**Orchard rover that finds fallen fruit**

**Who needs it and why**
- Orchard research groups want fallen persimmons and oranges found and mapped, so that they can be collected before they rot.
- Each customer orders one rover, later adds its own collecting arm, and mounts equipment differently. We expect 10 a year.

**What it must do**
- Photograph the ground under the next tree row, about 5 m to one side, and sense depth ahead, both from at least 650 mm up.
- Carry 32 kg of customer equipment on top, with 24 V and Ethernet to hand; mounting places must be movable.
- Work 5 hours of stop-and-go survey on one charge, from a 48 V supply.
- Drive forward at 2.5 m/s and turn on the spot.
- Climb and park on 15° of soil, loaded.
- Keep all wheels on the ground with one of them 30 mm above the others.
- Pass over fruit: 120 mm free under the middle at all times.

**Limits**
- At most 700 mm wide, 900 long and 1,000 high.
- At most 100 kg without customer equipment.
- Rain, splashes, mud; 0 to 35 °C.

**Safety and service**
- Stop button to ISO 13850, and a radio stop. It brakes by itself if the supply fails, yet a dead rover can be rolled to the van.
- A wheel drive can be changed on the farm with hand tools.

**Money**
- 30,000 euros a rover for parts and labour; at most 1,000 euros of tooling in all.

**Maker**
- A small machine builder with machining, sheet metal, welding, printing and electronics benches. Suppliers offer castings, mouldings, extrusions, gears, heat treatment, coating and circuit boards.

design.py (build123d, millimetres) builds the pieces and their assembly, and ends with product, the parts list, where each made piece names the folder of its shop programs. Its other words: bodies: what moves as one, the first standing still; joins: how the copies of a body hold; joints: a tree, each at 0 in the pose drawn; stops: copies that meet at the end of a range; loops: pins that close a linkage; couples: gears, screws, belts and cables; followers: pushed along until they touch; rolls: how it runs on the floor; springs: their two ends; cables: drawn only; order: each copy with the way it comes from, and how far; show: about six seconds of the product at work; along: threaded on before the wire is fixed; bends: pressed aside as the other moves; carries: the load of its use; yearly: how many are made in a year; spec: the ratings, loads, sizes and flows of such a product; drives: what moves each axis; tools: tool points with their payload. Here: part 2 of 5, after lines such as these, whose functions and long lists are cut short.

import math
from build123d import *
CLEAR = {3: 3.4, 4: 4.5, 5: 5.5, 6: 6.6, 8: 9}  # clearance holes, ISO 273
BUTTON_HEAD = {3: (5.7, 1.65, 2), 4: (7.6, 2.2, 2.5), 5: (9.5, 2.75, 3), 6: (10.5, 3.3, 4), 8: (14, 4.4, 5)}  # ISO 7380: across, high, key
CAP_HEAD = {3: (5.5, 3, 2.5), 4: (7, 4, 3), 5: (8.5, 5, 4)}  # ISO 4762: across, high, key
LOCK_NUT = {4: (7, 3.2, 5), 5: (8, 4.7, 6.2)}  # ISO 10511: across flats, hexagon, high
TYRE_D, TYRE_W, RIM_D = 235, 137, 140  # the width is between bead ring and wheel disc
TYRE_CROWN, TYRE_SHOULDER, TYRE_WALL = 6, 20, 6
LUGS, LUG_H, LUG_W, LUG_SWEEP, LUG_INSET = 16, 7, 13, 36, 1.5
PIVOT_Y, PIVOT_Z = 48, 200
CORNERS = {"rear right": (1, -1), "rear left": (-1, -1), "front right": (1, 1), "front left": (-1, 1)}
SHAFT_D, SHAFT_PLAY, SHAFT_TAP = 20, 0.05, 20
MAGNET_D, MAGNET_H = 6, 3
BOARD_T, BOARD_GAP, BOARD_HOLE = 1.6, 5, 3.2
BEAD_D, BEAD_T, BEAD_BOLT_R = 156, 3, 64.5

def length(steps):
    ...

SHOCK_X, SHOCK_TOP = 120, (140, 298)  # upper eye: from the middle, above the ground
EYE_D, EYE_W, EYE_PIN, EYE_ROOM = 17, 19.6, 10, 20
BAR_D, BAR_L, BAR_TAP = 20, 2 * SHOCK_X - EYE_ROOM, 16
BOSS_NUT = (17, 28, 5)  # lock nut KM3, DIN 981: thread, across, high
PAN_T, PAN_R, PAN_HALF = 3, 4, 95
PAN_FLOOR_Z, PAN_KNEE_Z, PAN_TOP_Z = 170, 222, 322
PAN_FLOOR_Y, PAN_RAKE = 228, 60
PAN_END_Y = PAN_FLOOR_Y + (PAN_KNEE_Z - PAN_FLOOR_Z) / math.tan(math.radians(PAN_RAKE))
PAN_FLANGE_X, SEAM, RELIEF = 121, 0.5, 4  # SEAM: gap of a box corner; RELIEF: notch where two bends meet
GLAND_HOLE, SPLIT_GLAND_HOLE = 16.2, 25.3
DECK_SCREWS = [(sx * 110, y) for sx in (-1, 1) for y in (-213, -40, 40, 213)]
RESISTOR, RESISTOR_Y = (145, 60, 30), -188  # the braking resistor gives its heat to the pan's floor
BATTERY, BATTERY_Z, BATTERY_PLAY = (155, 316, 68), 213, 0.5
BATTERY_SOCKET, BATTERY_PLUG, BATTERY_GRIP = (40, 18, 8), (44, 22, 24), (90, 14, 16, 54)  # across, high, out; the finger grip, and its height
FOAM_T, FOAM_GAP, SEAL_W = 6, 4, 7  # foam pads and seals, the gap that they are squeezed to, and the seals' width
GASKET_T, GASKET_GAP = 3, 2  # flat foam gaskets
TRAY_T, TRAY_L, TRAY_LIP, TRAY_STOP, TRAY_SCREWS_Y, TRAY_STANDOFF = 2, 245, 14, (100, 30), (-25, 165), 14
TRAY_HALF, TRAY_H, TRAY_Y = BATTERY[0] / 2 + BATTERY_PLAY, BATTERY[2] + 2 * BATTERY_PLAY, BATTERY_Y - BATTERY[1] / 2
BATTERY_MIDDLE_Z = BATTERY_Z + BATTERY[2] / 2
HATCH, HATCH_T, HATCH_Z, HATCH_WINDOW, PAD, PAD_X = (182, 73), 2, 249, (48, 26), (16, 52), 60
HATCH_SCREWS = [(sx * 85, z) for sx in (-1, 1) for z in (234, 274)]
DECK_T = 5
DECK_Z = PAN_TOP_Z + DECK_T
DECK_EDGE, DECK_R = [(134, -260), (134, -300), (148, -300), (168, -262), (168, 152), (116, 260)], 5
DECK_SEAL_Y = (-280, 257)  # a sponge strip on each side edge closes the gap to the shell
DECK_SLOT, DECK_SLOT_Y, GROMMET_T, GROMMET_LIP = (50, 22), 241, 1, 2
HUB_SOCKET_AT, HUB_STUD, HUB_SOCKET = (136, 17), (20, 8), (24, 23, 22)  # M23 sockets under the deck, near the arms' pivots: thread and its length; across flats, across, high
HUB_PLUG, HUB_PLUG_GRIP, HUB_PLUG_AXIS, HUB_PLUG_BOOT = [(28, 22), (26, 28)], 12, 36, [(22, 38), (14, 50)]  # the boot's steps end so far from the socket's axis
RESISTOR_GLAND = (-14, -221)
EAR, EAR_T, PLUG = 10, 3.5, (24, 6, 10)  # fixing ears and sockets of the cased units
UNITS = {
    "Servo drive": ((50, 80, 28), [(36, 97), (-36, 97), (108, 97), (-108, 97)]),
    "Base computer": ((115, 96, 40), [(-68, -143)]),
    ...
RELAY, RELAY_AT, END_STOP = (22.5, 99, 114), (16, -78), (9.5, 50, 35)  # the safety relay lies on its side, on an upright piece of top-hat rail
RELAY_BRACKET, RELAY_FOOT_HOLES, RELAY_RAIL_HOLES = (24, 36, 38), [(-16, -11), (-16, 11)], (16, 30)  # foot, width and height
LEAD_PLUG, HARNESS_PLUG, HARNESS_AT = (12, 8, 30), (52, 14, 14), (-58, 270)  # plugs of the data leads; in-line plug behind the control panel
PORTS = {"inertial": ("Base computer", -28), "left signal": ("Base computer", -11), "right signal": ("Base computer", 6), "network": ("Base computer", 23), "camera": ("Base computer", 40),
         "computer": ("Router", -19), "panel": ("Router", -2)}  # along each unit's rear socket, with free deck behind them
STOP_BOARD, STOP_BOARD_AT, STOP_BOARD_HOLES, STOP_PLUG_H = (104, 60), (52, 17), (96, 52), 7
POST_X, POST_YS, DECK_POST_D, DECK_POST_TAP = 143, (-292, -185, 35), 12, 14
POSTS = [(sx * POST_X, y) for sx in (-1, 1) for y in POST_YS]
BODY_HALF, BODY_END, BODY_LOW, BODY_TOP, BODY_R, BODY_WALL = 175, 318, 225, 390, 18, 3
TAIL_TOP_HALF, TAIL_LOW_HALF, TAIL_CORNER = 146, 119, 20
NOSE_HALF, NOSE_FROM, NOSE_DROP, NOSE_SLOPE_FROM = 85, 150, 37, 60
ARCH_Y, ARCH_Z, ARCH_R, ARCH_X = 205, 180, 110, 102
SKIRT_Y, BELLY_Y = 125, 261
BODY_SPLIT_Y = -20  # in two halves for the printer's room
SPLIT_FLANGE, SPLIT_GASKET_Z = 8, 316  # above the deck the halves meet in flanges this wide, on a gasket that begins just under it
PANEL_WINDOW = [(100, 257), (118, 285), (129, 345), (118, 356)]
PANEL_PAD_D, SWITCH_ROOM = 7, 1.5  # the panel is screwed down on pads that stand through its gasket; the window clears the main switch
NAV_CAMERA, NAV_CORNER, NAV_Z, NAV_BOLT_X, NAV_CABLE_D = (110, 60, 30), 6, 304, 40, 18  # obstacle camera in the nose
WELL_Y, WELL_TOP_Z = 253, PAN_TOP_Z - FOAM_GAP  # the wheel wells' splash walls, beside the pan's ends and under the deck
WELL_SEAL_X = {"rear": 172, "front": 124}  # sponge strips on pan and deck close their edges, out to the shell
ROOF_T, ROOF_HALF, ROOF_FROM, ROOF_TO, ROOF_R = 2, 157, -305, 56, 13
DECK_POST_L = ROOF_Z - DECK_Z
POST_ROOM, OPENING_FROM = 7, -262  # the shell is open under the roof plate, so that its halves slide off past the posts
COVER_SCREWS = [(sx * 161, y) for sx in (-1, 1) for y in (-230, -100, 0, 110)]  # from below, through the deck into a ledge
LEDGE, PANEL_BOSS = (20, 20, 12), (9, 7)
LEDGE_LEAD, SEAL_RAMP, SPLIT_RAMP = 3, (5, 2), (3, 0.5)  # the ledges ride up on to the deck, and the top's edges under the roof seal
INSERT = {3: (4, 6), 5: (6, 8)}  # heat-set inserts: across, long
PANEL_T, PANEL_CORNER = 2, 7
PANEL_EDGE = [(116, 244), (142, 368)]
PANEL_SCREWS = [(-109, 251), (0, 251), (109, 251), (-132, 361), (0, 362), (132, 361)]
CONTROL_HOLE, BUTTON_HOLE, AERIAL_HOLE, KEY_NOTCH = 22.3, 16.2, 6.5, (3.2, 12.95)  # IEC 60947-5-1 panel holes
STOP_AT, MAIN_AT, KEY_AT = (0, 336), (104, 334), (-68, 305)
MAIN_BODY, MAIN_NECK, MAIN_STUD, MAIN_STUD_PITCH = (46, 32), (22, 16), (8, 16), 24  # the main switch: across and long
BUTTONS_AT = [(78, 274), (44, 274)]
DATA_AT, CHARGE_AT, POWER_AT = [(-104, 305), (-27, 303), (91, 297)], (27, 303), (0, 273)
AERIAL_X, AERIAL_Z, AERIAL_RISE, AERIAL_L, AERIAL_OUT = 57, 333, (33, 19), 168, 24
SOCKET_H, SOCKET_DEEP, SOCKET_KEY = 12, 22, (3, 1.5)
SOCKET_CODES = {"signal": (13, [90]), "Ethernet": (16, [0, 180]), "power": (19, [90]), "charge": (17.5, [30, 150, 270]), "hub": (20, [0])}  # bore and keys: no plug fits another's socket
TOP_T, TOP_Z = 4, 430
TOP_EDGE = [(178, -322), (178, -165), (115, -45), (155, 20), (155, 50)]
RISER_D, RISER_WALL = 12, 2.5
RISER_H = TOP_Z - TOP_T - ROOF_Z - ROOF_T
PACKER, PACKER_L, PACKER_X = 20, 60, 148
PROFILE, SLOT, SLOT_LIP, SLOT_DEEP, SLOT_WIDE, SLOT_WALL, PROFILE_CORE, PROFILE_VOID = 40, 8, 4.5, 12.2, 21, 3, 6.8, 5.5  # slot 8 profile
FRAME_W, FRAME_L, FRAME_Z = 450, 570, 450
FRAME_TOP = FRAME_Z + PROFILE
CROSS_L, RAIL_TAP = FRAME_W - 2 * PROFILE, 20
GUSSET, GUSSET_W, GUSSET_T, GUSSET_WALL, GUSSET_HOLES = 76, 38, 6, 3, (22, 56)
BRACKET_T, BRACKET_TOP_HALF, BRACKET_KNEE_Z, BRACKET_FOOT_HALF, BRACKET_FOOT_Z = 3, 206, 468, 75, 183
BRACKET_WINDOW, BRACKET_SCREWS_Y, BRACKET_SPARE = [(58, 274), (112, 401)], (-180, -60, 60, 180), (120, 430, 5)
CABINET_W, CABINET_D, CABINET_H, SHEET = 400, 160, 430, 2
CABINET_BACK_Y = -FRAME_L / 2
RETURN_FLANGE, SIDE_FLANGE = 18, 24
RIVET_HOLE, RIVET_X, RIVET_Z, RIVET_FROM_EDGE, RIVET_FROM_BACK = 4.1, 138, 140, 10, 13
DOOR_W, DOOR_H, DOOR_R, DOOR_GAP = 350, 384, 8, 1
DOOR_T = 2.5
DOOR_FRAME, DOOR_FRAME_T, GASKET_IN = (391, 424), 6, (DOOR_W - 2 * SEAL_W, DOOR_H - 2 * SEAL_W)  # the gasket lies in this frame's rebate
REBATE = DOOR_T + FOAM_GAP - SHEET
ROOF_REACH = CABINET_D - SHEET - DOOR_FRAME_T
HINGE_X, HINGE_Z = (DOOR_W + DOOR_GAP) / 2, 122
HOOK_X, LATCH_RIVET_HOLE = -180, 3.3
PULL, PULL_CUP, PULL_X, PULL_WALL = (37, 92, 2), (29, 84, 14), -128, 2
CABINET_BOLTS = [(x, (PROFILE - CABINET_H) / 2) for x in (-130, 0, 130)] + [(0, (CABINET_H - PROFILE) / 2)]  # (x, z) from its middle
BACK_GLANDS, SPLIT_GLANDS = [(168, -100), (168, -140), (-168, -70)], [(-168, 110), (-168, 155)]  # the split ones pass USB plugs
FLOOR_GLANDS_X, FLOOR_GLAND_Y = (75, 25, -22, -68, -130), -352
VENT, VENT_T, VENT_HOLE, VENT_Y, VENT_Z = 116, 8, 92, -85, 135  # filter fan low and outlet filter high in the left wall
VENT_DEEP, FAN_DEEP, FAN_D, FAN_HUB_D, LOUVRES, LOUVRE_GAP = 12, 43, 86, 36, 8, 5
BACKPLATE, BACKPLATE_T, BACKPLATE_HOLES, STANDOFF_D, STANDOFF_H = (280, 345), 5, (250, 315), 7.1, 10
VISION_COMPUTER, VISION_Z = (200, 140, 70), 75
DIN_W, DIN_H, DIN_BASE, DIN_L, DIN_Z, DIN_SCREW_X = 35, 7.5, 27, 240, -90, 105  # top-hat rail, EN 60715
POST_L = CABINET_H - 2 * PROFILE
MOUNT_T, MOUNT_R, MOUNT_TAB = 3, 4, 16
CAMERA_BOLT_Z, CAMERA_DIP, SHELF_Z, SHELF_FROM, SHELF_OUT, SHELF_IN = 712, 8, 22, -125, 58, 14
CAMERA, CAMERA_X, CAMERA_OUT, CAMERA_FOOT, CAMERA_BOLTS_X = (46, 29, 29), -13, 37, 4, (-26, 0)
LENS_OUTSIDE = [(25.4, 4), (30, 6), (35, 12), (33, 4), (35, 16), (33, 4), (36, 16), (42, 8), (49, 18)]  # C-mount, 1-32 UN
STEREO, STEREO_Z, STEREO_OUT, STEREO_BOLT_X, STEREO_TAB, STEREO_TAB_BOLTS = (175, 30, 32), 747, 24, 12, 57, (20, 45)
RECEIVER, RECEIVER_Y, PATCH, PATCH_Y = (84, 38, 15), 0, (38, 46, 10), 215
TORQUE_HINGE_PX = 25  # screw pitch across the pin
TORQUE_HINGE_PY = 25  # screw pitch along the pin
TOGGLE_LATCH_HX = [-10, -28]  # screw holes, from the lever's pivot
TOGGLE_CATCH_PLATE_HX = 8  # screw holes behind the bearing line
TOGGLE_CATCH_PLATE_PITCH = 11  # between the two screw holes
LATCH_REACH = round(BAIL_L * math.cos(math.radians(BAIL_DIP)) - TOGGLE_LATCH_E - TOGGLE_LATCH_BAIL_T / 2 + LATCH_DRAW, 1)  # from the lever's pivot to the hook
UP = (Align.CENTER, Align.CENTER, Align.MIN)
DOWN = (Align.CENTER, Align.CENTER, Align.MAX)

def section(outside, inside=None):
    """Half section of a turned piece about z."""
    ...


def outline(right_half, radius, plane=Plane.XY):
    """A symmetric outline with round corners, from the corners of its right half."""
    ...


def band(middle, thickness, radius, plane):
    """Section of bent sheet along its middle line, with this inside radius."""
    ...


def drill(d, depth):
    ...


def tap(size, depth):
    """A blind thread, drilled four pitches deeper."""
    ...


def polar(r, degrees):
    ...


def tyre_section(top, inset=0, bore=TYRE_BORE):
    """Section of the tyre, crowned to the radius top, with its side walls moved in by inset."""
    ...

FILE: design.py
def make_tyre():
    carcass = TYRE_D / 2 - LUG_H
    with BuildPart() as lug:  # one bar of the chevron, from the middle over the shoulder
        with BuildSketch(Plane.YZ.offset(BEAD_D / 2)):
            with BuildLine() as middle:
                ThreePointArc((-LUG_SWEEP / 2, 1), (LUG_SWEEP / 12, TYRE_W / 3.5), (LUG_SWEEP / 2, TYRE_W / 2 + LUG_W))
            SlotArc(middle.edge(), LUG_W)
        extrude(amount=TYRE_D / 4, dir=(1, 0, 0))
        revolve(tyre_section(TYRE_D / 2, LUG_INSET), Axis.Z, mode=Mode.INTERSECT)
    with BuildPart() as tyre:
        revolve(tyre_section(carcass), Axis.Z)
        with PolarLocations(0, LUGS):
            add([lug.part, lug.part.mirror(Plane.XY).rotate(Axis.Z, 180 / LUGS)])
        revolve(tyre_section(carcass - TYRE_WALL, TYRE_WALL), Axis.Z, mode=Mode.SUBTRACT)
    return tyre.part


def make_tyre_insert():
    with BuildPart() as foam:
        revolve(tyre_section(TYRE_D / 2 - LUG_H - TYRE_WALL, TYRE_WALL, RIM_D), Axis.Z)
    return foam.part


# ---- Chassis

PAN_BEND_X = PAN_HALF - PAN_T - PAN_R  # where the floor's bends begin
PAN_BEND_Y = PAN_FLOOR_Y - (PAN_R + PAN_T) * math.tan(math.radians(PAN_RAKE / 2))
PAN_CHEEK_Z = PAN_FLOOR_Z + PAN_T + PAN_R + 2 * RELIEF  # above this the ends and sides reach out to meet
PAN_NOTCH_Z = PAN_TOP_Z - PAN_T - PAN_R - RELIEF  # floor of the relief beside each flange
PAN_CHEEK = [(PAN_BEND_Y, PAN_CHEEK_Z), (PAN_FLOOR_Y + (PAN_CHEEK_Z - PAN_FLOOR_Z) / math.tan(math.radians(PAN_RAKE)), PAN_CHEEK_Z), (PAN_END_Y, PAN_KNEE_Z),
             (PAN_END_Y, PAN_TOP_Z - SEAM), (PAN_BEND_Y + RELIEF, PAN_TOP_Z - SEAM), (PAN_BEND_Y + RELIEF, PAN_NOTCH_Z), (PAN_BEND_Y, PAN_NOTCH_Z)]
PAN_WING = 16  # along the rake from the floor's corner to where an end widens
HATCH_SILL = (BATTERY_Z - BATTERY_PLAY - PAN_FLOOR_Z - PAN_T * math.cos(math.radians(PAN_RAKE))) / math.sin(math.radians(PAN_RAKE))  # and to the battery's opening
HATCH_TOP_Z = BATTERY_Z + TRAY_H
RESISTOR_SCREWS = [(side * (RESISTOR[0] + EAR) / 2, RESISTOR_Y) for side in (-1, 1)]


def make_chassis_pan():
    half, floor, top = PAN_T / 2, PAN_FLOOR_Z + PAN_T / 2, PAN_TOP_Z - PAN_T / 2
    foot = (PAN_FLOOR_Y - half * math.tan(math.radians(PAN_RAKE / 2)), floor)
    knee = (PAN_END_Y - half, PAN_KNEE_Z + half * math.tan(math.radians(45 - PAN_RAKE / 2)))
    wing = tuple(a + b for a, b in zip(foot, polar(PAN_WING, PAN_RAKE)))
    trough = [(PAN_HALF - half, floor), (PAN_HALF - half, top), (PAN_FLANGE_X, top)]
    with BuildPart() as pan:
        extrude(band([(-x, z) for x, z in reversed(trough)] + trough, PAN_T, PAN_R, Plane.XZ), amount=PAN_BEND_Y, both=True)
        for sy in (-1, 1):
            end = [(sy * y, z) for y, z in (knee, (knee[0], PAN_TOP_Z))]
            extrude(band([(0, floor), (sy * foot[0], floor), *end], PAN_T, PAN_R, Plane.YZ), amount=PAN_BEND_X, both=True)
            extrude(band([(sy * wing[0], wing[1]), *end], PAN_T, PAN_R, Plane.YZ), amount=PAN_HALF - PAN_T - SEAM, both=True)
            with BuildSketch(Plane.YZ.offset(PAN_HALF - half), Plane.YZ.offset(half - PAN_HALF)):
                Polygon(*[(sy * y, z) for y, z in PAN_CHEEK[::sy]], align=None)
            extrude(amount=half, both=True)
            for (y, z), d in (((PIVOT_Y, PIVOT_Z), SHAFT_D), (SHOCK_TOP, BAR_D + 0.3)):
                with Locations(Plane.YZ), Locations((sy * y, z)):
                    Hole(d / 2)
        with Locations(Plane.YZ), Locations(*[(y, BATTERY_MIDDLE_Z) for y in TRAY_SCREWS_Y]):
            Hole(CLEAR[5] / 2)
        with BuildSketch(Plane.YZ):  # the battery's opening
            sill = Vector(PAN_FLOOR_Y, PAN_FLOOR_Z) + Vector(polar(HATCH_SILL, PAN_RAKE))
            inner, outer = (sill + Vector(polar(PAN_T * way, PAN_RAKE + 90)) for way in (2, -2))
            Polygon(inner, outer, (PAN_END_Y + PAN_T, outer.Y), (PAN_END_Y + PAN_T, HATCH_TOP_Z), (inner.X, HATCH_TOP_Z), align=None)
        extrude(amount=TRAY_HALF, both=True, mode=Mode.SUBTRACT)
        with Locations(Plane.XZ.offset(PAN_T - PAN_END_Y)), Locations(*HATCH_SCREWS):
            drill(4, PAN_T)
        with Locations(*DECK_SCREWS):
            Hole(CLEAR[5] / 2)
        with Locations(*RESISTOR_SCREWS):
            Hole(4 / 2)
        with Locations(Plane((0, PAN_END_Y, NAV_Z), x_dir=(1, 0, 0), z_dir=(0, 1, 0))):
            drill(NAV_CABLE_D, PAN_T)
            with GridLocations(2 * NAV_BOLT_X, 0, 2, 1):
                drill(CLEAR[4], PAN_T)
    return pan.part


def make_battery_tray():
    """Lies about the middle of its floor's top face, where the pack's rear end stops."""
    half = TRAY_T / 2
    side = [(TRAY_HALF + half, -half), (TRAY_HALF + half, TRAY_H + half), (TRAY_HALF - TRAY_LIP, TRAY_H + half)]
    with BuildPart() as tray:
        extrude(band([(-x, z) for x, z in reversed(side)] + side, TRAY_T, TRAY_T, Plane.XZ.offset(-TRAY_T - RELIEF)), amount=-TRAY_L)
        extrude(band([(-half, TRAY_STOP[1]), (-half, -half), (TRAY_L / 2, -half)], TRAY_T, TRAY_T, Plane.YZ), amount=TRAY_STOP[0] / 2, both=True)
        with Locations(Plane.YZ), Locations(*[(y - TRAY_Y, BATTERY[2] / 2) for y in TRAY_SCREWS_Y]):
            Hole(STANDOFF_D / 2)
    return tray.part


def make_battery_hatch():
    with BuildPart() as hatch:
        with BuildSketch():
            with Locations((0, HATCH_Z)):
                RectangleRounded(*HATCH, 4)
            with Locations((0, BATTERY_MIDDLE_Z)):
                RectangleRounded(*HATCH_WINDOW, 3, mode=Mode.SUBTRACT)
            with Locations(*HATCH_SCREWS):
                Circle(CLEAR[4] / 2, mode=Mode.SUBTRACT)
        extrude(amount=HATCH_T)
    return hatch.part


def make_battery_pad():
    with BuildPart() as pad:
        Box(*PAD, FOAM_T, align=UP)
    return pad.part


def ear_holes(size):
    return [(side * (size[0] + EAR) / 2, 0) for side in (-1, 1)]


UNIT_SCREWS = [(x + dx, y) for size, places in UNITS.values() for x, y in places for dx, _ in ear_holes(size)]
STOP_BOARD_SCREWS = [(STOP_BOARD_AT[0] + sx * STOP_BOARD_HOLES[0] / 2, STOP_BOARD_AT[1] + sy * STOP_BOARD_HOLES[1] / 2) for sx in (-1, 1) for sy in (-1, 1)]
RELAY_SCREWS = [(RELAY_AT[0] + x, RELAY_AT[1] + y) for x, y in RELAY_FOOT_HOLES]
HUB_SOCKETS = [(sx * HUB_SOCKET_AT[0], sy * HUB_SOCKET_AT[1]) for sx, sy in CORNERS.values()]
DECK_THREADS = {3: STOP_BOARD_SCREWS, 4: UNIT_SCREWS + RELAY_SCREWS, 16: [RESISTOR_GLAND], HUB_STUD[0]: HUB_SOCKETS}


def make_electronics_deck():
    with BuildPart() as deck:
        extrude(outline(DECK_EDGE, DECK_R), amount=DECK_T)
        with BuildSketch(), Locations((0, DECK_SLOT_Y)):
            SlotOverall(*DECK_SLOT)
        extrude(amount=DECK_T, mode=Mode.SUBTRACT)
        with Locations(*DECK_SCREWS, *COVER_SCREWS):
            Hole(CLEAR[5] / 2)
        with Locations(*POSTS):
            Hole(CLEAR[6] / 2)
        for size, places in DECK_THREADS.items():
            with Locations(*places):
                Hole(size / 2)
    return deck.part


def make_deck_seal():
    """A hollow sponge profile on the deck's right edge, drawn solid"""
    edge = outline(DECK_EDGE[2:], DECK_R)
    with BuildPart() as seal:
        with BuildSketch():
            add(edge)
            offset(amount=FOAM_T)
        extrude(amount=SEAL_W / 2, both=True)
        fillet(seal.edges().filter_by(Plane.XY), FOAM_T - FOAM_GAP)
        extrude(edge, amount=SEAL_W, both=True, mode=Mode.SUBTRACT)
        with Locations((0, DECK_SEAL_Y[0])):
            Box(2 * BODY_HALF, DECK_SEAL_Y[1] - DECK_SEAL_Y[0], SEAL_W, align=(Align.MIN, Align.MIN, Align.CENTER), mode=Mode.INTERSECT)
    return seal.part


def make_well_seal(end):
    """Two mitred lengths of hollow sponge profile, down the pan's side and out under the deck, drawn solid"""
    out, down = WELL_SEAL_X[end] - PAN_HALF, BODY_LOW - PAN_TOP_Z
    with BuildPart() as seal:
        with BuildSketch(Plane.XZ):
            Polygon((0, 0), (0, down), (FOAM_T, down), (FOAM_T, -FOAM_T), (out, -FOAM_T), (out, 0), align=None)
        extrude(amount=SEAL_W / 2, both=True)
        chamfer(seal.edges().filter_by(Axis.Z).group_by(Axis.X)[1] + seal.edges().filter_by(Axis.X).group_by(Axis.Z)[1], FOAM_T - FOAM_GAP)
    return seal.part


def make_relay_bracket():
    """Lies about the foot of its upright face."""
    half, (foot, wide, high) = MOUNT_T / 2, RELAY_BRACKET
    with BuildPart() as bracket:
        extrude(band([(-foot, half), (-half, half), (-half, high)], MOUNT_T, MOUNT_R, Plane.XZ), amount=wide / 2, both=True)
        with Locations(*RELAY_FOOT_HOLES):
            Hole(CLEAR[4] / 2)
        with Locations(Plane.YZ), Locations(*[(0, z) for z in RELAY_RAIL_HOLES]):
            Hole(CLEAR[4] / 2)
    return bracket.part


def make_deck_post():
    with BuildPart() as post:
        Cylinder(DECK_POST_D / 2, DECK_POST_L, align=UP)
        with Locations(Plane.XY.offset(DECK_POST_L), Plane.YX):
            tap(6, DECK_POST_TAP)
    return post.part


def make_slot_grommet():
    with BuildPart() as grommet:
        with BuildSketch(Plane.XY.offset(-GROMMET_T)):
            SlotOverall(*[size + 2 * GROMMET_LIP for size in DECK_SLOT])
            SlotOverall(*[size - 2 * GROMMET_T for size in DECK_SLOT], mode=Mode.SUBTRACT)
        extrude(amount=DECK_T + 2 * GROMMET_T)
        with BuildSketch():
            Rectangle(2 * DECK_SLOT[0], 2 * DECK_SLOT[1])
            SlotOverall(*DECK_SLOT, mode=Mode.SUBTRACT)
        extrude(amount=DECK_T, mode=Mode.SUBTRACT)
    return grommet.part


def make_stop_board():
    with BuildPart() as board:
        with BuildSketch():
            Rectangle(*STOP_BOARD)
            with GridLocations(*STOP_BOARD_HOLES, 2, 2):
                Circle(BOARD_HOLE / 2, mode=Mode.SUBTRACT)
        extrude(amount=BOARD_T)
    return board.part


def body_form(radius):
    """The shell's form: a faceted core, grown by radius all round."""
    half, end, low, top = BODY_HALF - BODY_R, BODY_END - BODY_R, BODY_LOW + BODY_R, BODY_TOP - BODY_R
    with BuildPart() as core:
        with BuildSketch(Plane.XY.offset(low)):
            Polygon((half, -end), (half, NOSE_FROM), (NOSE_HALF, end), (-NOSE_HALF, end), (-half, NOSE_FROM), (-half, -end), align=None)
        extrude(amount=top - low)
        split(bisect_by=Plane((0, NOSE_SLOPE_FROM, top), z_dir=(0, NOSE_DROP, end - NOSE_SLOPE_FROM)), keep=Keep.BOTTOM)
        for sx in (-1, 1):  # the tail's corners tuck in toward the bottom
            corner = Vector(sx * TAIL_TOP_HALF, -end, top)
            normal = (Vector(sx * TAIL_LOW_HALF, -end, low) - corner).cross(Vector(sx * half, TAIL_CORNER - end, top) - corner)
            split(bisect_by=Plane(corner, z_dir=sx * normal), keep=Keep.BOTTOM)
    return core.part.solid().offset_3d(None, radius, kind=Kind.ARC)


def wheel_wells():
    """What lines the arches beyond the pan's ends, before the arches are cut."""
    with BuildPart() as wells:
        with Locations(Plane.YZ), Locations((0, ARCH_Z)), GridLocations(2 * ARCH_Y, 0, 2, 1):
            Cylinder(ARCH_R + BODY_WALL, 2 * BODY_HALF)
        with GridLocations(0, 2 * WELL_Y + BODY_WALL, 1, 2):
            Box(2 * BODY_HALF, BODY_WALL, WELL_TOP_Z, align=UP)
        Box(2 * (ARCH_X - BODY_WALL), 3 * BODY_END, BODY_TOP, align=UP, mode=Mode.SUBTRACT)
        Box(3 * BODY_HALF, 2 * WELL_Y, BODY_TOP, align=UP, mode=Mode.SUBTRACT)
        add(body_form(BODY_R - 1), mode=Mode.INTERSECT)
    return wells.part


OPENING = [(POST_X + POST_ROOM, POST_YS[0] - POST_ROOM), (POST_X + POST_ROOM, POST_YS[-1] + POST_ROOM)]


def ledge():
    with BuildPart() as block:
        Box(*LEDGE, align=UP)
        chamfer(block.edges().group_by(Axis.Z)[0].filter_by(Axis.X), LEDGE_LEAD)
    return block.part


def shoulder(start, end, low, plane=Plane.XY):
    """A band between two depths under the shell's right shoulder, from the height low to the roof's opening."""
    with BuildSketch(plane) as strip:
        for deep, mode in ((start, Mode.ADD), (end, Mode.SUBTRACT)):
            RectangleRounded(2 * (BODY_HALF - deep), 2 * (BODY_TOP - deep), BODY_R - deep, mode=mode)
        with Locations((OPENING[0][0], low)):
            Rectangle(BODY_HALF, BODY_TOP, align=Align.MIN, mode=Mode.INTERSECT)
    return strip.sketch


def make_split_gasket():
    with BuildPart() as gasket:
        with BuildSketch():
            add([shoulder(0, SPLIT_FLANGE, DECK_Z + SEAM), shoulder(0, BODY_WALL, SPLIT_GASKET_Z)])
        extrude(amount=GASKET_T)
    return gasket.part


def body_shell(side):
    face = Plane.XZ.offset(-BODY_SPLIT_Y - (GASKET_GAP * (side > 0) - SEAM / 2))  # where this half bears on the gasket
    with BuildPart() as flange:
        extrude(shoulder(1, SPLIT_FLANGE, DECK_Z + SEAM, face), amount=BODY_WALL, dir=(0, side, 0))
        mirror(about=Plane.YZ)
    with BuildPart() as shell:
        add(body_form(BODY_R))
        add(body_form(BODY_R - BODY_WALL), mode=Mode.SUBTRACT)
        with Locations((0, 0, BODY_LOW + BODY_R + 2)):
            Box(2 * ARCH_X + 2, 2 * BELLY_Y, BODY_TOP, align=DOWN, mode=Mode.SUBTRACT)
            Box(3 * BODY_HALF, 2 * ARCH_Y, BODY_TOP, align=DOWN, mode=Mode.SUBTRACT)
            with GridLocations(2 * BODY_HALF - BODY_WALL, 0, 2, 1):  # skirts between the wheels
                Box(BODY_WALL, 2 * SKIRT_Y, BODY_R + 2, align=DOWN)
        add(wheel_wells())
        with Locations(Plane.YZ), Locations((0, ARCH_Z)), GridLocations(2 * ARCH_Y, 0, 2, 1), Locations((0, 0, -ARCH_X), (0, 0, ARCH_X + BODY_HALF)):
            drill(2 * ARCH_R, BODY_HALF)
        extrude(outline([(POST_X - POST_ROOM, OPENING_FROM), (POST_X - POST_ROOM, OPENING[0][1]), *OPENING], POST_ROOM - 1, Plane.XY.offset(BODY_TOP)), amount=2 * BODY_WALL, both=True, mode=Mode.SUBTRACT)
        for y, half, (long, deep) in ((OPENING_FROM, POST_X - POST_ROOM, SEAL_RAMP), (BODY_SPLIT_Y, BODY_HALF, SPLIT_RAMP), (OPENING[1][1], POST_X + POST_ROOM, SEAL_RAMP)):
            with BuildSketch(Plane.YZ):  # a ramp on each edge that slides under the roof seal
                Polygon((y - long, BODY_TOP), (y, BODY_TOP - deep), (y + long, BODY_TOP), (y, BODY_TOP + deep), align=None)
            extrude(amount=half, both=True, mode=Mode.SUBTRACT)
        with Locations(*[(math.copysign(BODY_HALF - BODY_WALL + 1 - LEDGE[0] / 2, x), y, DECK_Z) for x, y in COVER_SCREWS]):
            add(ledge())
        with Locations(*[(x, y, DECK_Z) for x, y in COVER_SCREWS]):
            Cylinder(INSERT[5][0] / 2, LEDGE[2], align=UP, mode=Mode.SUBTRACT)
        split(bisect_by=Plane((0, BODY_SPLIT_Y + side * SEAM / 2, 0), z_dir=(0, side, 0)))
        add(flange.part)
    return shell.part


def panel_window(plane=Plane.XY):
    with BuildSketch(plane) as window:
        add(outline(PANEL_WINDOW, 5))
        with Locations(MAIN_AT):
            Circle(MAIN_BODY[0] / 2 + SWITCH_ROOM)
        fillet(window.vertices().filter_by(lambda corner: math.dist((corner.X, corner.Y), MAIN_AT) < MAIN_BODY[0] / 2 + SWITCH_ROOM + 0.01), 3)
    return window.sketch


def make_rear_cover():
    face = Plane.XZ.offset(BODY_END)
    with BuildPart() as cover:
        add(body_shell(-1))
        extrude(panel_window(face), amount=2 * BODY_WALL, both=True, mode=Mode.SUBTRACT)
        with Locations(face), Locations(*PANEL_SCREWS):
            Cylinder(PANEL_BOSS[0] / 2, PANEL_BOSS[1], align=DOWN)
            Cylinder(PANEL_PAD_D / 2, GASKET_GAP, align=UP)
        with Locations(face.offset(GASKET_GAP)), Locations(*PANEL_SCREWS):
            drill(INSERT[3][0], INSERT[3][1] + 1)
    return cover.part


def make_panel_gasket():
    with BuildPart() as gasket:
        with BuildSketch():
            add(outline(PANEL_EDGE, PANEL_CORNER))
            add(panel_window(), mode=Mode.SUBTRACT)
            with Locations(*PANEL_SCREWS):
                Circle(PANEL_PAD_D / 2, mode=Mode.SUBTRACT)
        extrude(amount=GASKET_T)
    return gasket.part


def round_camera(gap, plane=Plane.XY):
    """The obstacle camera's outline, grown by gap."""
    with BuildSketch(plane) as shape:
        RectangleRounded(NAV_CAMERA[0] + 2 * gap, NAV_CAMERA[2] + 2 * gap, NAV_CORNER + gap)
    return shape.sketch


def make_camera_seal():
    """A hollow sponge profile, drawn solid"""
    with BuildPart() as seal:
        extrude(round_camera(FOAM_T), amount=SEAL_W)
        fillet(seal.edges().group_by(Axis.Z)[-1], FOAM_T - FOAM_GAP)
        extrude(round_camera(0), amount=SEAL_W, mode=Mode.SUBTRACT)
    return seal.part


def make_front_cover():
    window = Plane((0, BODY_END - SEAL_W, NAV_Z), x_dir=(1, 0, 0), z_dir=(0, 1, 0))
    with BuildPart() as cover:
        add(body_shell(1))
        with Locations((0, BODY_SPLIT_Y - SEAM / 2, SPLIT_GASKET_Z)):  # rebate for the gaskets
            Box(3 * BODY_HALF, GASKET_GAP, BODY_TOP, align=(Align.CENTER, Align.MIN, Align.MIN), mode=Mode.SUBTRACT)
        extrude(round_camera(FOAM_GAP + BODY_WALL, window), amount=SEAL_W - 1)  # a collar that slides over the camera's seal
        extrude(round_camera(FOAM_GAP, window), amount=SEAL_W, mode=Mode.SUBTRACT)
    return cover.part


SOCKETS_AT = [*DATA_AT, CHARGE_AT, POWER_AT]

def make_control_panel():
    with BuildPart() as panel:
        extrude(outline(PANEL_EDGE, PANEL_CORNER), amount=PANEL_T)
        for d, places in ((CONTROL_HOLE, [STOP_AT, MAIN_AT, KEY_AT, *SOCKETS_AT]), (BUTTON_HOLE, BUTTONS_AT), (CLEAR[3], PANEL_SCREWS), (AERIAL_HOLE, [(-AERIAL_X, AERIAL_Z), (AERIAL_X, AERIAL_Z)])):
            with Locations(*places):
                Hole(d / 2)
        with Locations(KEY_AT, MAIN_AT):
            Box(*KEY_NOTCH, PANEL_T, align=(Align.CENTER, Align.MIN, Align.MIN), mode=Mode.SUBTRACT)
    return panel.part


def roof_outline():
    return outline([(ROOF_HALF, ROOF_FROM), (ROOF_HALF, ROOF_TO)], ROOF_R)


def make_roof_seal():
    """A hollow sponge profile, drawn solid"""
    with BuildPart() as seal:
        extrude(roof_outline(), amount=FOAM_T)
        extrude(outline([(ROOF_HALF - SEAL_W, ROOF_FROM + SEAL_W - 1), (ROOF_HALF - SEAL_W, ROOF_TO - SEAL_W)], ROOF_R - SEAL_W), amount=FOAM_T, mode=Mode.SUBTRACT)
        fillet(seal.edges().group_by(Axis.Z)[0], FOAM_T - FOAM_GAP)
    return seal.part


def make_roof_plate():
    with BuildPart() as roof:
        extrude(roof_outline(), amount=ROOF_T)
        with Locations(*POSTS):
            Hole(CLEAR[6] / 2)
    return roof.part


def make_riser():
    with BuildPart() as riser:
        Cylinder(RISER_D / 2, RISER_H, align=UP)
        Hole(RISER_D / 2 - RISER_WALL)
    return riser.part


PACKERS = [(sx * PACKER_X, (PROFILE - FRAME_L) / 2) for sx in (-1, 1)]


def make_top_plate():
    with BuildPart() as plate:
        extrude(outline(TOP_EDGE, 12), amount=TOP_T)
        with Locations(*POSTS, *PACKERS):
            Hole(CLEAR[6] / 2)
    return plate.part


def make_packer():
    with BuildPart() as packer:
        Box(PACKER_L, PACKER, PACKER, align=UP)
        Hole(CLEAR[6] / 2)
    return packer.part


# ---- Frame

def profile_section():
    face, floor, wall = PROFILE / 2, PROFILE / 2 - SLOT_DEEP, PROFILE / 2 - SLOT_LIP - SLOT_WALL
    groove = [(face, SLOT / 2), (face - SLOT_LIP, SLOT / 2), (face - SLOT_LIP, SLOT_WIDE / 2), (wall, SLOT_WIDE / 2), (floor, SLOT_WIDE / 2 - wall + floor)]
    with BuildSketch() as shape:
        RectangleRounded(PROFILE, PROFILE, 3)
        with PolarLocations(0, 4):
            Polygon(*groove, *[(x, -y) for x, y in reversed(groove)], align=None, mode=Mode.SUBTRACT)
        with GridLocations(PROFILE - PROFILE_VOID - 4, PROFILE - PROFILE_VOID - 4, 2, 2):
            RectangleRounded(PROFILE_VOID, PROFILE_VOID, 1, mode=Mode.SUBTRACT)
        Circle(PROFILE_CORE / 2, mode=Mode.SUBTRACT)
    return shape.sketch


def profile(long):
    with BuildPart() as bar:
        extrude(profile_section(), amount=long / 2, both=True)
    return bar.part


def make_side_rail():
    return profile(FRAME_L)


def make_crossmember():
    return profile(CROSS_L)


def make_camera_post():
    return profile(POST_L)


def make_top_rail():
    with BuildPart() as rail:
        extrude(profile_section(), amount=FRAME_L / 2, both=True)
        with Locations((0, 0, FRAME_L / 2)):  # the cabinet is screwed to this end
            drill(8, RAIL_TAP)
    return rail.part


def make_side_bracket():
    with BuildPart() as bracket:
        extrude(outline([(BRACKET_FOOT_HALF, BRACKET_FOOT_Z), (BRACKET_TOP_HALF, BRACKET_KNEE_Z), (BRACKET_TOP_HALF - 4, FRAME_TOP)], 4), amount=BRACKET_T)
        extrude(outline(BRACKET_WINDOW, 10), amount=BRACKET_T, mode=Mode.SUBTRACT)
        with Locations(*[(y, FRAME_Z + PROFILE / 2) for y in BRACKET_SCREWS_Y]):
            Hole(CLEAR[6] / 2)
        with Locations((0, BRACKET_SPARE[1])), GridLocations(2 * BRACKET_SPARE[0], 0, 2, 1):
            Hole(BRACKET_SPARE[2] / 2)
        with BuildSketch(), Locations((0, BRACKET_FOOT_Z)), GridLocations(2 * PIVOT_Y, 0, 2, 1):  # open slots drop over the screws in the pivot shafts
            SlotCenterToCenter(2 * (PIVOT_Z - BRACKET_FOOT_Z), CLEAR[8], rotation=90)
        extrude(amount=BRACKET_T, mode=Mode.SUBTRACT)
    return bracket.part


def make_camera_bracket():
    half = MOUNT_T / 2
    with BuildPart() as bracket:
        extrude(band([(-half, -MOUNT_TAB), (-half, SHELF_Z - half), (-SHELF_OUT, SHELF_Z - half)], MOUNT_T, MOUNT_R, Plane.YZ), amount=PROFILE / 2, both=True)
        with Locations((SHELF_FROM, -SHELF_OUT, SHELF_Z)):  # the shelf runs on under the camera's plug and lead
            Box(-SHELF_FROM, SHELF_OUT - SHELF_IN, MOUNT_T, align=(Align.MIN, Align.MIN, Align.MAX))
        with Locations(Plane.XZ):
            Hole(CLEAR[6] / 2)
        with Locations(*[(x, -CAMERA_OUT) for x in CAMERA_BOLTS_X]):
            Hole(CLEAR[3] / 2)
    return bracket.part


def make_stereo_bracket():
    half = MOUNT_T / 2
    with BuildPart() as bracket:
        extrude(band([(half, -STEREO_TAB), (half, -half), (STEREO_OUT + STEREO[1] / 2, -half)], MOUNT_T, MOUNT_R, Plane.YZ), amount=PROFILE / 2, both=True)
        with Locations(Plane.XZ), Locations(*[(0, -z) for z in STEREO_TAB_BOLTS]):
            Hole(CLEAR[6] / 2)
        with Locations((0, STEREO_OUT)), GridLocations(2 * STEREO_BOLT_X, 0, 2, 1):
            Hole(CLEAR[3] / 2)
    return bracket.part


# ---- Cabinet. Wrap and back lie about the middle of the back's outer face

FACE_RIVETS = [(x, side * (CABINET_H / 2 - RIVET_FROM_EDGE)) for x in (-RIVET_X, 0, RIVET_X) for side in (-1, 1)]
SIDE_RIVETS = [(-RIVET_FROM_BACK, z) for z in (-RIVET_Z, 0, RIVET_Z)]
VENTS = [(VENT_Y, -VENT_Z), (VENT_Y, VENT_Z)]
FIXED_LEAF_HOLES, DOOR_LEAF_HOLES = ([(HINGE_X + side * TORQUE_HINGE_PX / 2, z + dz * TORQUE_HINGE_PY / 2) for z in (-HINGE_Z, HINGE_Z) for dz in (-1, 1)] for side in (1, -1))
CATCH_HOLES = [(HOOK_X - TOGGLE_CATCH_PLATE_HX, z + dz * TOGGLE_CATCH_PLATE_PITCH / 2) for z in (-HINGE_Z, HINGE_Z) for dz in (-1, 1)]
LATCH_HOLES = [(HOOK_X + LATCH_REACH - x, z) for z in (-HINGE_Z, HINGE_Z) for x in TOGGLE_LATCH_HX]
BACKPLATE_SCREWS = [(sx * BACKPLATE_HOLES[0] / 2, sz * BACKPLATE_HOLES[1] / 2) for sx in (-1, 1) for sz in (-1, 1)]
BACKPLATE_THREADS = [(x, VISION_Z + dz * VISION_COMPUTER[1] / 3) for x, _ in ear_holes(VISION_COMPUTER) for dz in (-1, 1)] + [(-DIN_SCREW_X, DIN_Z), (DIN_SCREW_X, DIN_Z)]


def wrap_openings(plane):
    with BuildSketch(plane) as openings:
        RectangleRounded(DOOR_W + 2 * DOOR_GAP, DOOR_H + 2 * DOOR_GAP, DOOR_R + DOOR_GAP)
        for d, places in ((RIVET_HOLE, FACE_RIVETS), (CLEAR[4], FIXED_LEAF_HOLES), (CLEAR[3], CATCH_HOLES)):
            with Locations(*places):
                Circle(d / 2)
    return openings.sketch


def make_cabinet_wrap():
    x, y = (CABINET_W - SHEET) / 2, SHEET / 2 - CABINET_D
    with BuildPart() as wrap:
        extrude(band([(-x, 0), (-x, y), (x, y), (x, 0)], SHEET, SHEET, Plane.XY), amount=CABINET_H / 2, both=True)
        extrude(wrap_openings(Plane.XZ.offset(CABINET_D)), amount=-SHEET, mode=Mode.SUBTRACT)
        with Locations(Plane.YZ), Locations(*SIDE_RIVETS):
            Hole(RIVET_HOLE / 2)
        with BuildSketch(Plane.YZ.offset(-CABINET_W / 2)), Locations(*VENTS):
            Rectangle(VENT_HOLE, VENT_HOLE)
        extrude(amount=SHEET, mode=Mode.SUBTRACT)
    return wrap.part


def make_cabinet_back():
    half, bend = SHEET / 2, 2 * SHEET
    x, z, y = CABINET_W / 2 - SHEET - half, CABINET_H / 2 - half, half - ROOF_REACH
    lid = [(-half, z), (y, z), (y, CABINET_H / 2 - RETURN_FLANGE)]
    with BuildPart() as back:
        extrude(band([(a, -b) for a, b in reversed(lid)] + lid, SHEET, SHEET, Plane.YZ), amount=CABINET_W / 2 - SHEET - bend, both=True)
        extrude(band([(-x, -SIDE_FLANGE), (-x, -half), (x, -half), (x, -SIDE_FLANGE)], SHEET, SHEET, Plane.XY), amount=CABINET_H / 2 - bend, both=True)
        with Locations(*[(0, -ROOF_REACH / 2, side * z) for side in (-1, 1)]):  # roof and floor reach out to the wrap
            Box(CABINET_W - 2 * (SHEET + SEAM), ROOF_REACH - 2 * (bend + RELIEF), SHEET)
        with Locations(Plane.XZ.offset(ROOF_REACH)), Locations(*FACE_RIVETS):
            drill(RIVET_HOLE, SHEET)
        with Locations(Plane.YZ), Locations(*SIDE_RIVETS):
            Hole(RIVET_HOLE / 2)
        for d, places in ((CLEAR[8], CABINET_BOLTS), (GLAND_HOLE, BACK_GLANDS), (SPLIT_GLAND_HOLE, SPLIT_GLANDS), (STANDOFF_D, BACKPLATE_SCREWS)):
            with Locations(Plane.XZ.offset(SHEET)), Locations(*places):
                drill(d, SHEET)
        with Locations(*[(x, FLOOR_GLAND_Y - CABINET_BACK_Y, SHEET - CABINET_H / 2) for x in FLOOR_GLANDS_X]):
            drill(GLAND_HOLE, SHEET)
    return back.part


def make_door_frame():
    """Lies behind the wrap's face, with the gasket's rebate toward it."""
    with BuildPart() as ring:
        with BuildSketch():
            RectangleRounded(*DOOR_FRAME, 2)
            RectangleRounded(*GASKET_IN, DOOR_R / 2, mode=Mode.SUBTRACT)
        extrude(amount=DOOR_FRAME_T)
        with BuildSketch(Plane.XY.offset(DOOR_FRAME_T)):
            RectangleRounded(DOOR_W + 2 * DOOR_GAP, DOOR_H + 2 * DOOR_GAP, DOOR_R + DOOR_GAP)
        extrude(amount=-REBATE, mode=Mode.SUBTRACT)
        for d, places in ((RIVET_HOLE, FACE_RIVETS), (4, FIXED_LEAF_HOLES), (3, CATCH_HOLES)):
            with Locations(*places):
                Hole(d / 2)
    return ring.part


def seam_bead(x, y, across, along):
    """Sealant that fills the seam and the bend reliefs along one edge of the cabinet's roof."""
    with BuildPart() as bead:
        with Locations((x, y, CABINET_H / 2)):
            Box(across, along, 2 * SHEET, align=DOWN)
        add([make_cabinet_wrap(), make_cabinet_back(), Plane.XZ.offset(ROOF_REACH) * make_door_frame()], mode=Mode.SUBTRACT)
    return max(bead.solids(), key=lambda solid: solid.volume)


def make_seam_bead(side):
    return seam_bead(side * (CABINET_W / 2 - 2 * SHEET), SHEET - ROOF_REACH / 2, 2 * SHEET, ROOF_REACH - 2 * SHEET)


def make_front_seam_bead():
    return seam_bead(0, SHEET - ROOF_REACH - DOOR_FRAME_T / 2, CABINET_W - 2 * SHEET, DOOR_FRAME_T + 2 * SHEET)


def make_door():
    with BuildPart() as door:
        with BuildSketch():
            RectangleRounded(DOOR_W, DOOR_H, DOOR_R)
            with Locations((PULL_X, 0)):
                RectangleRounded(PULL_CUP[0] + 0.4, PULL_CUP[1] + 0.4, 3, mode=Mode.SUBTRACT)
            for d, places in ((CLEAR[4], DOOR_LEAF_HOLES), (LATCH_RIVET_HOLE, LATCH_HOLES)):
                with Locations(*places):
                    Circle(d / 2, mode=Mode.SUBTRACT)
        extrude(amount=DOOR_T)
    return door.part


def make_door_gasket():
    """A hollow sponge profile, drawn solid"""
    with BuildPart() as gasket:
        with BuildSketch():
            RectangleRounded(DOOR_W, DOOR_H, DOOR_R + 3)
            RectangleRounded(*GASKET_IN, DOOR_R / 2, mode=Mode.SUBTRACT)
        extrude(amount=FOAM_T)
        fillet(gasket.edges().group_by(Axis.Z)[-1], FOAM_T - FOAM_GAP)
    return gasket.part


def make_backplate():
    with BuildPart() as plate:
        with BuildSketch():
            RectangleRounded(*BACKPLATE, 5)
        extrude(amount=BACKPLATE_T)
        with Locations(*BACKPLATE_SCREWS):
            Hole(CLEAR[5] / 2)
        with Locations(*BACKPLATE_THREADS):
            Hole(4 / 2)
    return plate.part


# ---- Standard parts, to their standards' sizes

def hexagon(across_flats, plane=Plane.XY):
    with BuildSketch(plane) as shape:
        RegularPolygon(across_flats / 2, 6, major_radius=False)
    return shape.sketch


def make_button_screw(d, long):
    head, high, key = BUTTON_HEAD[d]
    with BuildPart() as screw:
        with BuildSketch(Plane.XZ):
            with BuildLine():
                Polyline((0.6 * key, high), (0, high), (0, -long), (d / 2, -long), (d / 2, 0), (head / 2, 0), (head / 2, 0.15 * high))
                RadiusArc((head / 2, 0.15 * high), (0.6 * key, high), -0.6 * head)
            make_face()
        revolve(axis=Axis.Z)
        extrude(hexagon(key, Plane.XY.offset(high)), amount=-0.6 * high, mode=Mode.SUBTRACT)
    return screw.part


def make_cap_screw(d, long):
    head, high, key = CAP_HEAD[d]
    with BuildPart() as screw:
        Cylinder(head / 2, high, align=UP)
        Cylinder(d / 2, long, align=DOWN)
        extrude(hexagon(key, Plane.XY.offset(high)), amount=-0.6 * high, mode=Mode.SUBTRACT)
    return screw.part


def make_countersunk_screw(d, long):
    with BuildPart() as screw:
        Cone(d / 2, 1.12 * d, 0.62 * d, align=DOWN)
        Cylinder(d / 2, long, align=DOWN)
        extrude(hexagon(BUTTON_HEAD[d][2]), amount=-0.4 * d, mode=Mode.SUBTRACT)
    return screw.part


def make_set_screw(d, long):
    with BuildPart() as screw:
        Cylinder(d / 2, long, align=DOWN)
        extrude(hexagon(d / 2), amount=-d / 2, mode=Mode.SUBTRACT)
    return screw.part


def make_shoulder_screw(long, thread=8, thread_l=13, head=16, high=7, key=5):
    with BuildPart() as screw:
        Cylinder(thread / 2, thread_l, align=DOWN)
        revolve(section([(EYE_PIN, long), (head, high)]), Axis.Z)
        extrude(hexagon(key, Plane.XY.offset(long + high)), amount=-0.6 * high, mode=Mode.SUBTRACT)
    return screw.part


def make_nut(d, across_flats, high):
    with BuildPart() as nut:
        extrude(hexagon(across_flats), amount=high)
        Hole(d / 2)
    return nut.part


def make_slotted_nut():
    d, across, high = BOSS_NUT
    with BuildPart() as nut:
        revolve(section([(across, high)], [(d, high)]), Axis.Z)
        with PolarLocations(across / 2, 4):
            Box(4, 4, high, align=UP, mode=Mode.SUBTRACT)
    return nut.part


def make_lock_nut(d):
    across_flats, steel, high = LOCK_NUT[d]
    with BuildPart() as nut:
        extrude(hexagon(across_flats), amount=steel)
        Cylinder(0.45 * across_flats, high, align=UP)
        Hole(d / 2)
    return nut.part


def make_ring(bore, outside, high):
    """A spacer, shim, standoff, spring pin or round nut."""
    with BuildPart() as ring:
        Cylinder(outside / 2, high, align=UP)
        Hole(bore / 2)
    return ring.part


def make_insert(d):
    with BuildPart() as insert:
        Cylinder(INSERT[d][0] / 2, INSERT[d][1], align=DOWN)
        Hole(d / 2)
    return insert.part


def make_blind_rivet(d, grip):
    with BuildPart() as rivet:
        Cone(1.05 * d, 0.6 * d, 0.4 * d, align=UP)
        Cylinder(d / 2, grip, align=DOWN)
        with Locations((0, 0, -grip)):
            Cone(0.54 * d, 0.72 * d, d, align=DOWN)
        with Locations((0, 0, 0.4 * d)):
            drill(0.6 * d, 0.3 * d)
    return rivet.part


def make_inner_ring(bore, outside, wide):
    with BuildPart() as ring:
        revolve(section([(bore + 0.32 * (outside - bore), wide)], [(bore, wide)]), Axis.Z)
    return ring.part


def make_outer_ring(bore, outside, wide):
    """With the balls and both seals, which lie 0.3 below the faces."""
    with BuildPart() as ring:
        revolve(section([(outside, wide)], [(bore + 0.32 * (outside - bore) + 0.1, wide)]), Axis.Z)
        with Locations(Plane.YX, Plane.XY.offset(wide)):
            drill(outside - 0.28 * (outside - bore), 0.3)
    return ring.part


def make_o_ring(bore, cord):
    with BuildPart() as ring:
        Torus((bore + cord) / 2, cord / 2)
    return ring.part


def make_magnet():
    with BuildPart() as magnet:
        Cylinder(MAGNET_D / 2, MAGNET_H, align=UP)
    return magnet.part


def make_gland(thread=16, thread_l=8, across_flats=19, dome=21.2, high=25, cable=8):
    with BuildPart() as gland:
        Cylinder(thread / 2, thread_l, align=DOWN)
        extrude(hexagon(across_flats), amount=3.5)
        revolve(section([(thread - 0.8, 5.5), (dome, 15.5), (thread + 1, high - 21)]), Axis.Z)
        Hole(cable / 2)
    return gland.part


def make_slot_nut(thread, long=22, wide=13.5, thick=6.4, edge=4, neck=7.8, rib=1.2, end=8):
    side = [(wide / 2 - thick + edge, -thick), (wide / 2, -edge), (wide / 2, 0), (neck / 2, 0), (neck / 2, rib)]
    with BuildPart() as nut:
        with BuildSketch(Plane.YZ.offset(-end)):
            Polygon(*side, *[(-y, z) for y, z in reversed(side)], align=None)
        extrude(amount=long)
        Hole(thread / 2)
    return nut.part


def make_gusset():
    """Die-cast angle bracket: its legs lie along x and z."""
    with BuildPart() as gusset:
        with BuildSketch(Plane.XZ):
            Polygon((0, 0), (GUSSET, 0), (GUSSET, GUSSET_T), (GUSSET_T, GUSSET), (0, GUSSET), align=None)
        extrude(amount=GUSSET_W / 2, both=True)
        with Locations((GUSSET_T, 0, GUSSET_T)):
            Box(GUSSET, GUSSET_W - 2 * GUSSET_WALL, GUSSET, align=(Align.MIN, Align.CENTER, Align.MIN), mode=Mode.SUBTRACT)
        with Locations(*[Pos(s, 0, 0) for s in GUSSET_HOLES], *[Pos(0, 0, s) * Rot(0, 90, 0) for s in GUSSET_HOLES]):
            Hole(CLEAR[8] / 2)
    return gusset.part


def make_pull():
    with BuildPart() as pull:
        with BuildSketch():
            RectangleRounded(*PULL[:2], 4)
        extrude(amount=PULL[2])
        chamfer(pull.edges().group_by(Axis.Z)[-1], 0.8)
        with BuildSketch():
            RectangleRounded(*PULL_CUP[:2], 3)
        extrude(amount=-PULL_CUP[2])
        with BuildSketch(Plane.XZ):  # barbs that snap behind the door
            for sx in (-1, 1):
                Polygon(*[(sx * (PULL_CUP[0] / 2 + x), -DOOR_T - z) for x, z in ((0, 0), (0, 4), (0.7, 0))[::sx]], align=None)
        extrude(amount=PULL_CUP[1] / 8, both=True)
        with BuildSketch(Plane.XY.offset(PULL[2])):
            RectangleRounded(PULL_CUP[0] - 2 * PULL_WALL, PULL_CUP[1] - 2 * PULL_WALL, 2)
        extrude(amount=PULL_WALL - PULL_CUP[2] - PULL[2], mode=Mode.SUBTRACT)
    return pull.part


def make_vent(deep):
    """A louvred frame that snaps into the wall; its filter mat is left out"""
    wide = VENT_HOLE - 0.4
    with BuildPart() as vent:
        with BuildSketch():
            RectangleRounded(VENT, VENT, 5)
        extrude(amount=VENT_T)
        chamfer(vent.edges().group_by(Axis.Z)[-1], VENT_T / 4)
        Box(wide, wide, deep, align=DOWN)
        with BuildSketch(Plane.XZ):  # barbs that snap behind the wall
            for sx in (-1, 1):
                Polygon(*[(sx * (wide / 2 + x), -SHEET - z) for x, z in ((0, 0), (0, 4), (0.7, 0))[::sx]], align=None)
        extrude(amount=wide / 8, both=True)
        with Locations((0, 0, 1)):
            Box(FAN_D, FAN_D, VENT_DEEP + 1, align=DOWN, mode=Mode.SUBTRACT)
            drill(FAN_D - 1, deep + 1)
        with BuildSketch(Plane.YZ), GridLocations(FAN_D / (LOUVRES + 1), 0, LOUVRES, 1):  # the louvres shed rain down and outward
            Polygon((VENT_T / 2, 0), (VENT_T / 2 + LOUVRE_GAP, 0), (LOUVRE_GAP - VENT_T / 2, VENT_T), (-VENT_T / 2, VENT_T), align=None)
        extrude(amount=FAN_D / 2 - 1, both=True, mode=Mode.SUBTRACT)
    return vent.part


def make_filter_fan():
    """With its motor and finger guard; the blades are left out"""
    with BuildPart() as fan:
        add(make_vent(FAN_DEEP))
        with Locations((0, 0, -FAN_DEEP)):
            Cylinder(FAN_HUB_D / 2, FAN_DEEP - 2 * VENT_DEEP, align=UP)
            with PolarLocations(0, 2, 45, angular_range=180):
                Box(FAN_D, 3, 2, align=UP)
        with BuildSketch(Plane.XZ), Locations(((FAN_D + FAN_HUB_D) / 4, 1 - FAN_DEEP)), GridLocations((FAN_D - FAN_HUB_D) / 8, 0, 3, 1):
            Rectangle(1.5, 2)
        revolve(axis=Axis.Z)
    return fan.part


# ---- Bought electrical units, by their outsides

def make_cased_unit(size, holes=None, fins=0, ports=()):
    """A case with a fixing ear at each side and a socket at each end."""
    across, along, high = size
    with BuildPart() as unit:
        Box(across, along, high, align=UP)
        fillet(unit.edges().filter_by(Axis.Z), 3)
        with Locations((0, 0, high)), GridLocations(across / (fins + 1), 0, max(fins, 1), 1):
            Box(across / (2 * fins + 2), along, high / 6 if fins else 0.5, align=DOWN, mode=Mode.SUBTRACT)
        Box(across + 2 * EAR, along - 6, EAR_T, align=UP)
        with Locations((0, 0, high / 2)):
            Box(max(across - 16, PLUG[0] - 6), along + 2 * PLUG[1], PLUG[2])
        for x in ports:
            with Locations(Plane.XZ.offset(along / 2)), Locations((x, high / 2)):
                Box(*LEAD_PLUG, align=UP, mode=Mode.SUBTRACT)
        with Locations(*(holes or ear_holes(size))):
            Hole(CLEAR[4] / 2)
    return unit.part


def make_data_unit(name, fins=0):
    return make_cased_unit(UNITS[name][0], fins=fins, ports=[x for unit, x in PORTS.values() if unit == name])


def make_lead_plug():
    with BuildPart() as plug:
        Box(*LEAD_PLUG, align=UP)
        chamfer(plug.edges().group_by(Axis.Z)[-1], 1.5)
    return plug.part


def make_battery():
    with BuildPart() as battery:
        Box(*BATTERY, align=UP)
        fillet(battery.edges(), 4)
        with Locations(Plane.XZ.offset(-BATTERY[1] / 2)):
            with Locations((0, BATTERY[2] / 2)):  # keyed power and data socket
                Box(*BATTERY_SOCKET, align=DOWN)
            with Locations((0, BATTERY_GRIP[3])):
                Box(*BATTERY_GRIP[:3], align=UP, mode=Mode.SUBTRACT)
    return battery.part


def make_battery_plug():
    with BuildPart() as plug:
        Box(*BATTERY_PLUG, align=UP)
        fillet(plug.edges().filter_by(Axis.Z), 1)
        Box(*BATTERY_SOCKET[:2], BATTERY_SOCKET[2] - 2, align=UP, mode=Mode.SUBTRACT)
    return plug.part


def make_nav_camera():
    with BuildPart() as camera:
        extrude(round_camera(0), amount=NAV_CAMERA[1])
        with Locations((0, 0, NAV_CAMERA[1])), GridLocations(NAV_CAMERA[0] / 3, 0, 3, 1):
            drill(14, 1.5)
        with Locations(Plane.YX), GridLocations(0, 2 * NAV_BOLT_X, 1, 2):
            drill(4, 8)
    return camera.part


def make_camera():
    with BuildPart() as camera:
        Box(CAMERA[0] - 8, CAMERA[1] - 6, CAMERA_FOOT, align=UP)
        with Locations((0, 0, CAMERA_FOOT + CAMERA[2] / 2)):
            Box(*CAMERA)
            with Locations((CAMERA[0] / 2, 0, 0)):
                Cylinder(LENS_OUTSIDE[0][0] / 2, 2 * LENS_OUTSIDE[0][1] + 2, rotation=(0, 90, 0), mode=Mode.SUBTRACT)
            Box(CAMERA[0] - 10, CAMERA[1], CAMERA[2], mode=Mode.SUBTRACT)
            Box(CAMERA[0] - 10, CAMERA[1] - 2, CAMERA[2])
            with Locations((0, 0, -CAMERA[2] / 2), (0, 0, CAMERA[2] / 2 - 3)):
                Box(CAMERA[0] - 10, CAMERA[1], 3, align=UP)
        with Locations(Plane.YX), Locations(*[(0, x - CAMERA_X) for x in CAMERA_BOLTS_X]):
            drill(3, 6)
    return camera.part


def make_camera_side():
    """The black shell that lies in each side of the camera's frame."""
    with BuildPart() as side:
        Box(CAMERA[0] - 10, 1, CAMERA[2] - 6)
    return side.part


def make_lens():
    with BuildPart() as lens:
        revolve(section(LENS_OUTSIDE), Axis.Z)
        with Locations((0, 0, length(LENS_OUTSIDE))):
            Cone(15, LENS_OUTSIDE[-1][0] / 2 - 2, 12, align=DOWN, mode=Mode.SUBTRACT)
    return lens.part


def make_stereo_camera():
    with BuildPart() as camera:
        with BuildSketch(Plane.XZ), Locations((0, STEREO[2] / 2)):
            RectangleRounded(STEREO[0], STEREO[2], 10)
        extrude(amount=STEREO[1] / 2, both=True)
        fillet(camera.edges().group_by(Axis.Y)[0], 4)
        with Locations(Plane((0, STEREO[1] / 2, STEREO[2] / 2), x_dir=(1, 0, 0), z_dir=(0, 1, 0))), GridLocations(120, 0, 2, 1):
            drill(20, 2)
        with Locations(Plane.YX), GridLocations(0, 2 * STEREO_BOLT_X, 1, 2):
            drill(3, 6)
    return camera.part


def make_receiver():
    with BuildPart() as receiver:
        Box(*RECEIVER, align=UP)
        fillet(receiver.edges().group_by(Axis.Z)[-1], 2)
        Box(RECEIVER[0] + 4 * EAR, RECEIVER[1], MOUNT_T, align=UP)
        with GridLocations(RECEIVER[0] + 2 * EAR, 0, 2, 1):
            Hole(CLEAR[6] / 2)
    return receiver.part


def make_block(size, edge):
    """A patch aerial or a moulded plug."""
    with BuildPart() as block:
        Box(*size, align=UP)
        fillet(block.edges().filter_by(Axis.Z), edge)
        chamfer(block.edges().group_by(Axis.Z)[-1], edge / 2)
    return block.part


def make_din_rail(start, long, holes):
    side = [(DIN_BASE / 2 - 0.5, 0.5), (DIN_BASE / 2 - 0.5, DIN_H - 0.5), (DIN_W / 2, DIN_H - 0.5)]
    with BuildPart() as rail:
        extrude(band([(-y, z) for y, z in reversed(side)] + side, 1, 0.8, Plane.YZ.offset(start)), amount=long, dir=(1, 0, 0))
        with Locations(*[(x, 0) for x in holes]):
            Hole(CLEAR[4] / 2)
    return rail.part


def make_din_unit(size):
    """A module that clips on the top-hat rail, with a terminal ledge above and below."""
    wide, high, deep = size
    with BuildPart() as unit:
        with Locations((0, 0, DIN_H - 3)):
            Box(wide, high, 0.7 * deep, align=UP)
            Box(wide, 0.6 * high, deep, align=UP)
        with Locations((0, 0, DIN_H)):
            Box(wide, DIN_W, 1, align=DOWN, mode=Mode.SUBTRACT)
            Box(wide, DIN_W - 1.2, DIN_H, align=DOWN, mode=Mode.SUBTRACT)
        with Locations((0, 0, DIN_H - 3 + 0.7 * deep)), GridLocations(wide / 4, 0.8 * high, 3 if wide > 16 else 1, 2):
            drill(4, 4)
    return unit.part


def keyed(code, plane=Plane.XY):
    """The outline that a socket's bore and its plug's nose share."""
    bore, keys = SOCKET_CODES[code]
    with BuildSketch(plane) as shape:
        Circle(bore / 2)
        with Locations(*[Rot(0, 0, angle) * Pos(bore / 2, 0) for angle in keys]):
            Rectangle(2 * SOCKET_KEY[1], SOCKET_KEY[0], mode=Mode.SUBTRACT)
    return shape.sketch


def make_socket(code, thread=22, flange=29):
    with BuildPart() as socket:
        Cylinder(thread / 2, SOCKET_DEEP, align=DOWN)
        revolve(section([(flange, 3), (flange - 4, SOCKET_H - 3)]), Axis.Z)
        extrude(keyed(code), amount=SOCKET_H, mode=Mode.SUBTRACT)
    return socket.part


DATA_PLUG = [(15, 20), (10, 14)]
ETHERNET_PLUG = [(18, 20), (10, 14)]
POWER_PLUG = [(31, 20), (26, 30), (20, 10), (13, 14)]
CHARGE_CAP = [(25, 2)]
ANGLED_PLUG, ANGLED_LEAD, ANGLED_TURN = [(15, 17)], (9, 26, 10), 240  # lower than the pressed stop button; its lead's boot: across, long, above the socket


def make_plug(code, steps, lead=None):
    with BuildPart() as plug:
        extrude(keyed(code), amount=SOCKET_H)
        revolve(section(steps).moved(Pos(0, 0, SOCKET_H)), Axis.Z)
        if lead:
            with Locations(Plane((0, 0, SOCKET_H + lead[2]), z_dir=polar(1, ANGLED_TURN))):
                Cylinder(lead[0] / 2, lead[1], align=UP)
    return plug.part


def make_hub_socket():
    flats, d, high = HUB_SOCKET
    with BuildPart() as socket:
        Cylinder(HUB_STUD[0] / 2, HUB_STUD[1], align=DOWN)
        extrude(hexagon(flats), amount=4)
        revolve(section([(d, high)]), Axis.Z)
        extrude(keyed("hub", Plane.XY.offset(high)), amount=-HUB_PLUG_GRIP, mode=Mode.SUBTRACT)
    return socket.part


def make_hub_plug():
    """Angled plug: its ring locks over the socket along z, its lead leaves along x."""
    with BuildPart() as plug:
        revolve(section(HUB_PLUG, [(HUB_SOCKET[1], HUB_PLUG_GRIP), (0, length(HUB_PLUG) - HUB_PLUG_GRIP)]), Axis.Z)
        with Locations(Plane.YZ), Locations((0, HUB_PLUG_AXIS)):
            for d, end in HUB_PLUG_BOOT:
                Cylinder(d / 2, end, align=UP)
    return plug.part


def make_socket_cap():
    with BuildPart() as cap:
        revolve(section([(33, 16)], [(0, 3), (25, 13)]), Axis.Z)
    return cap.part
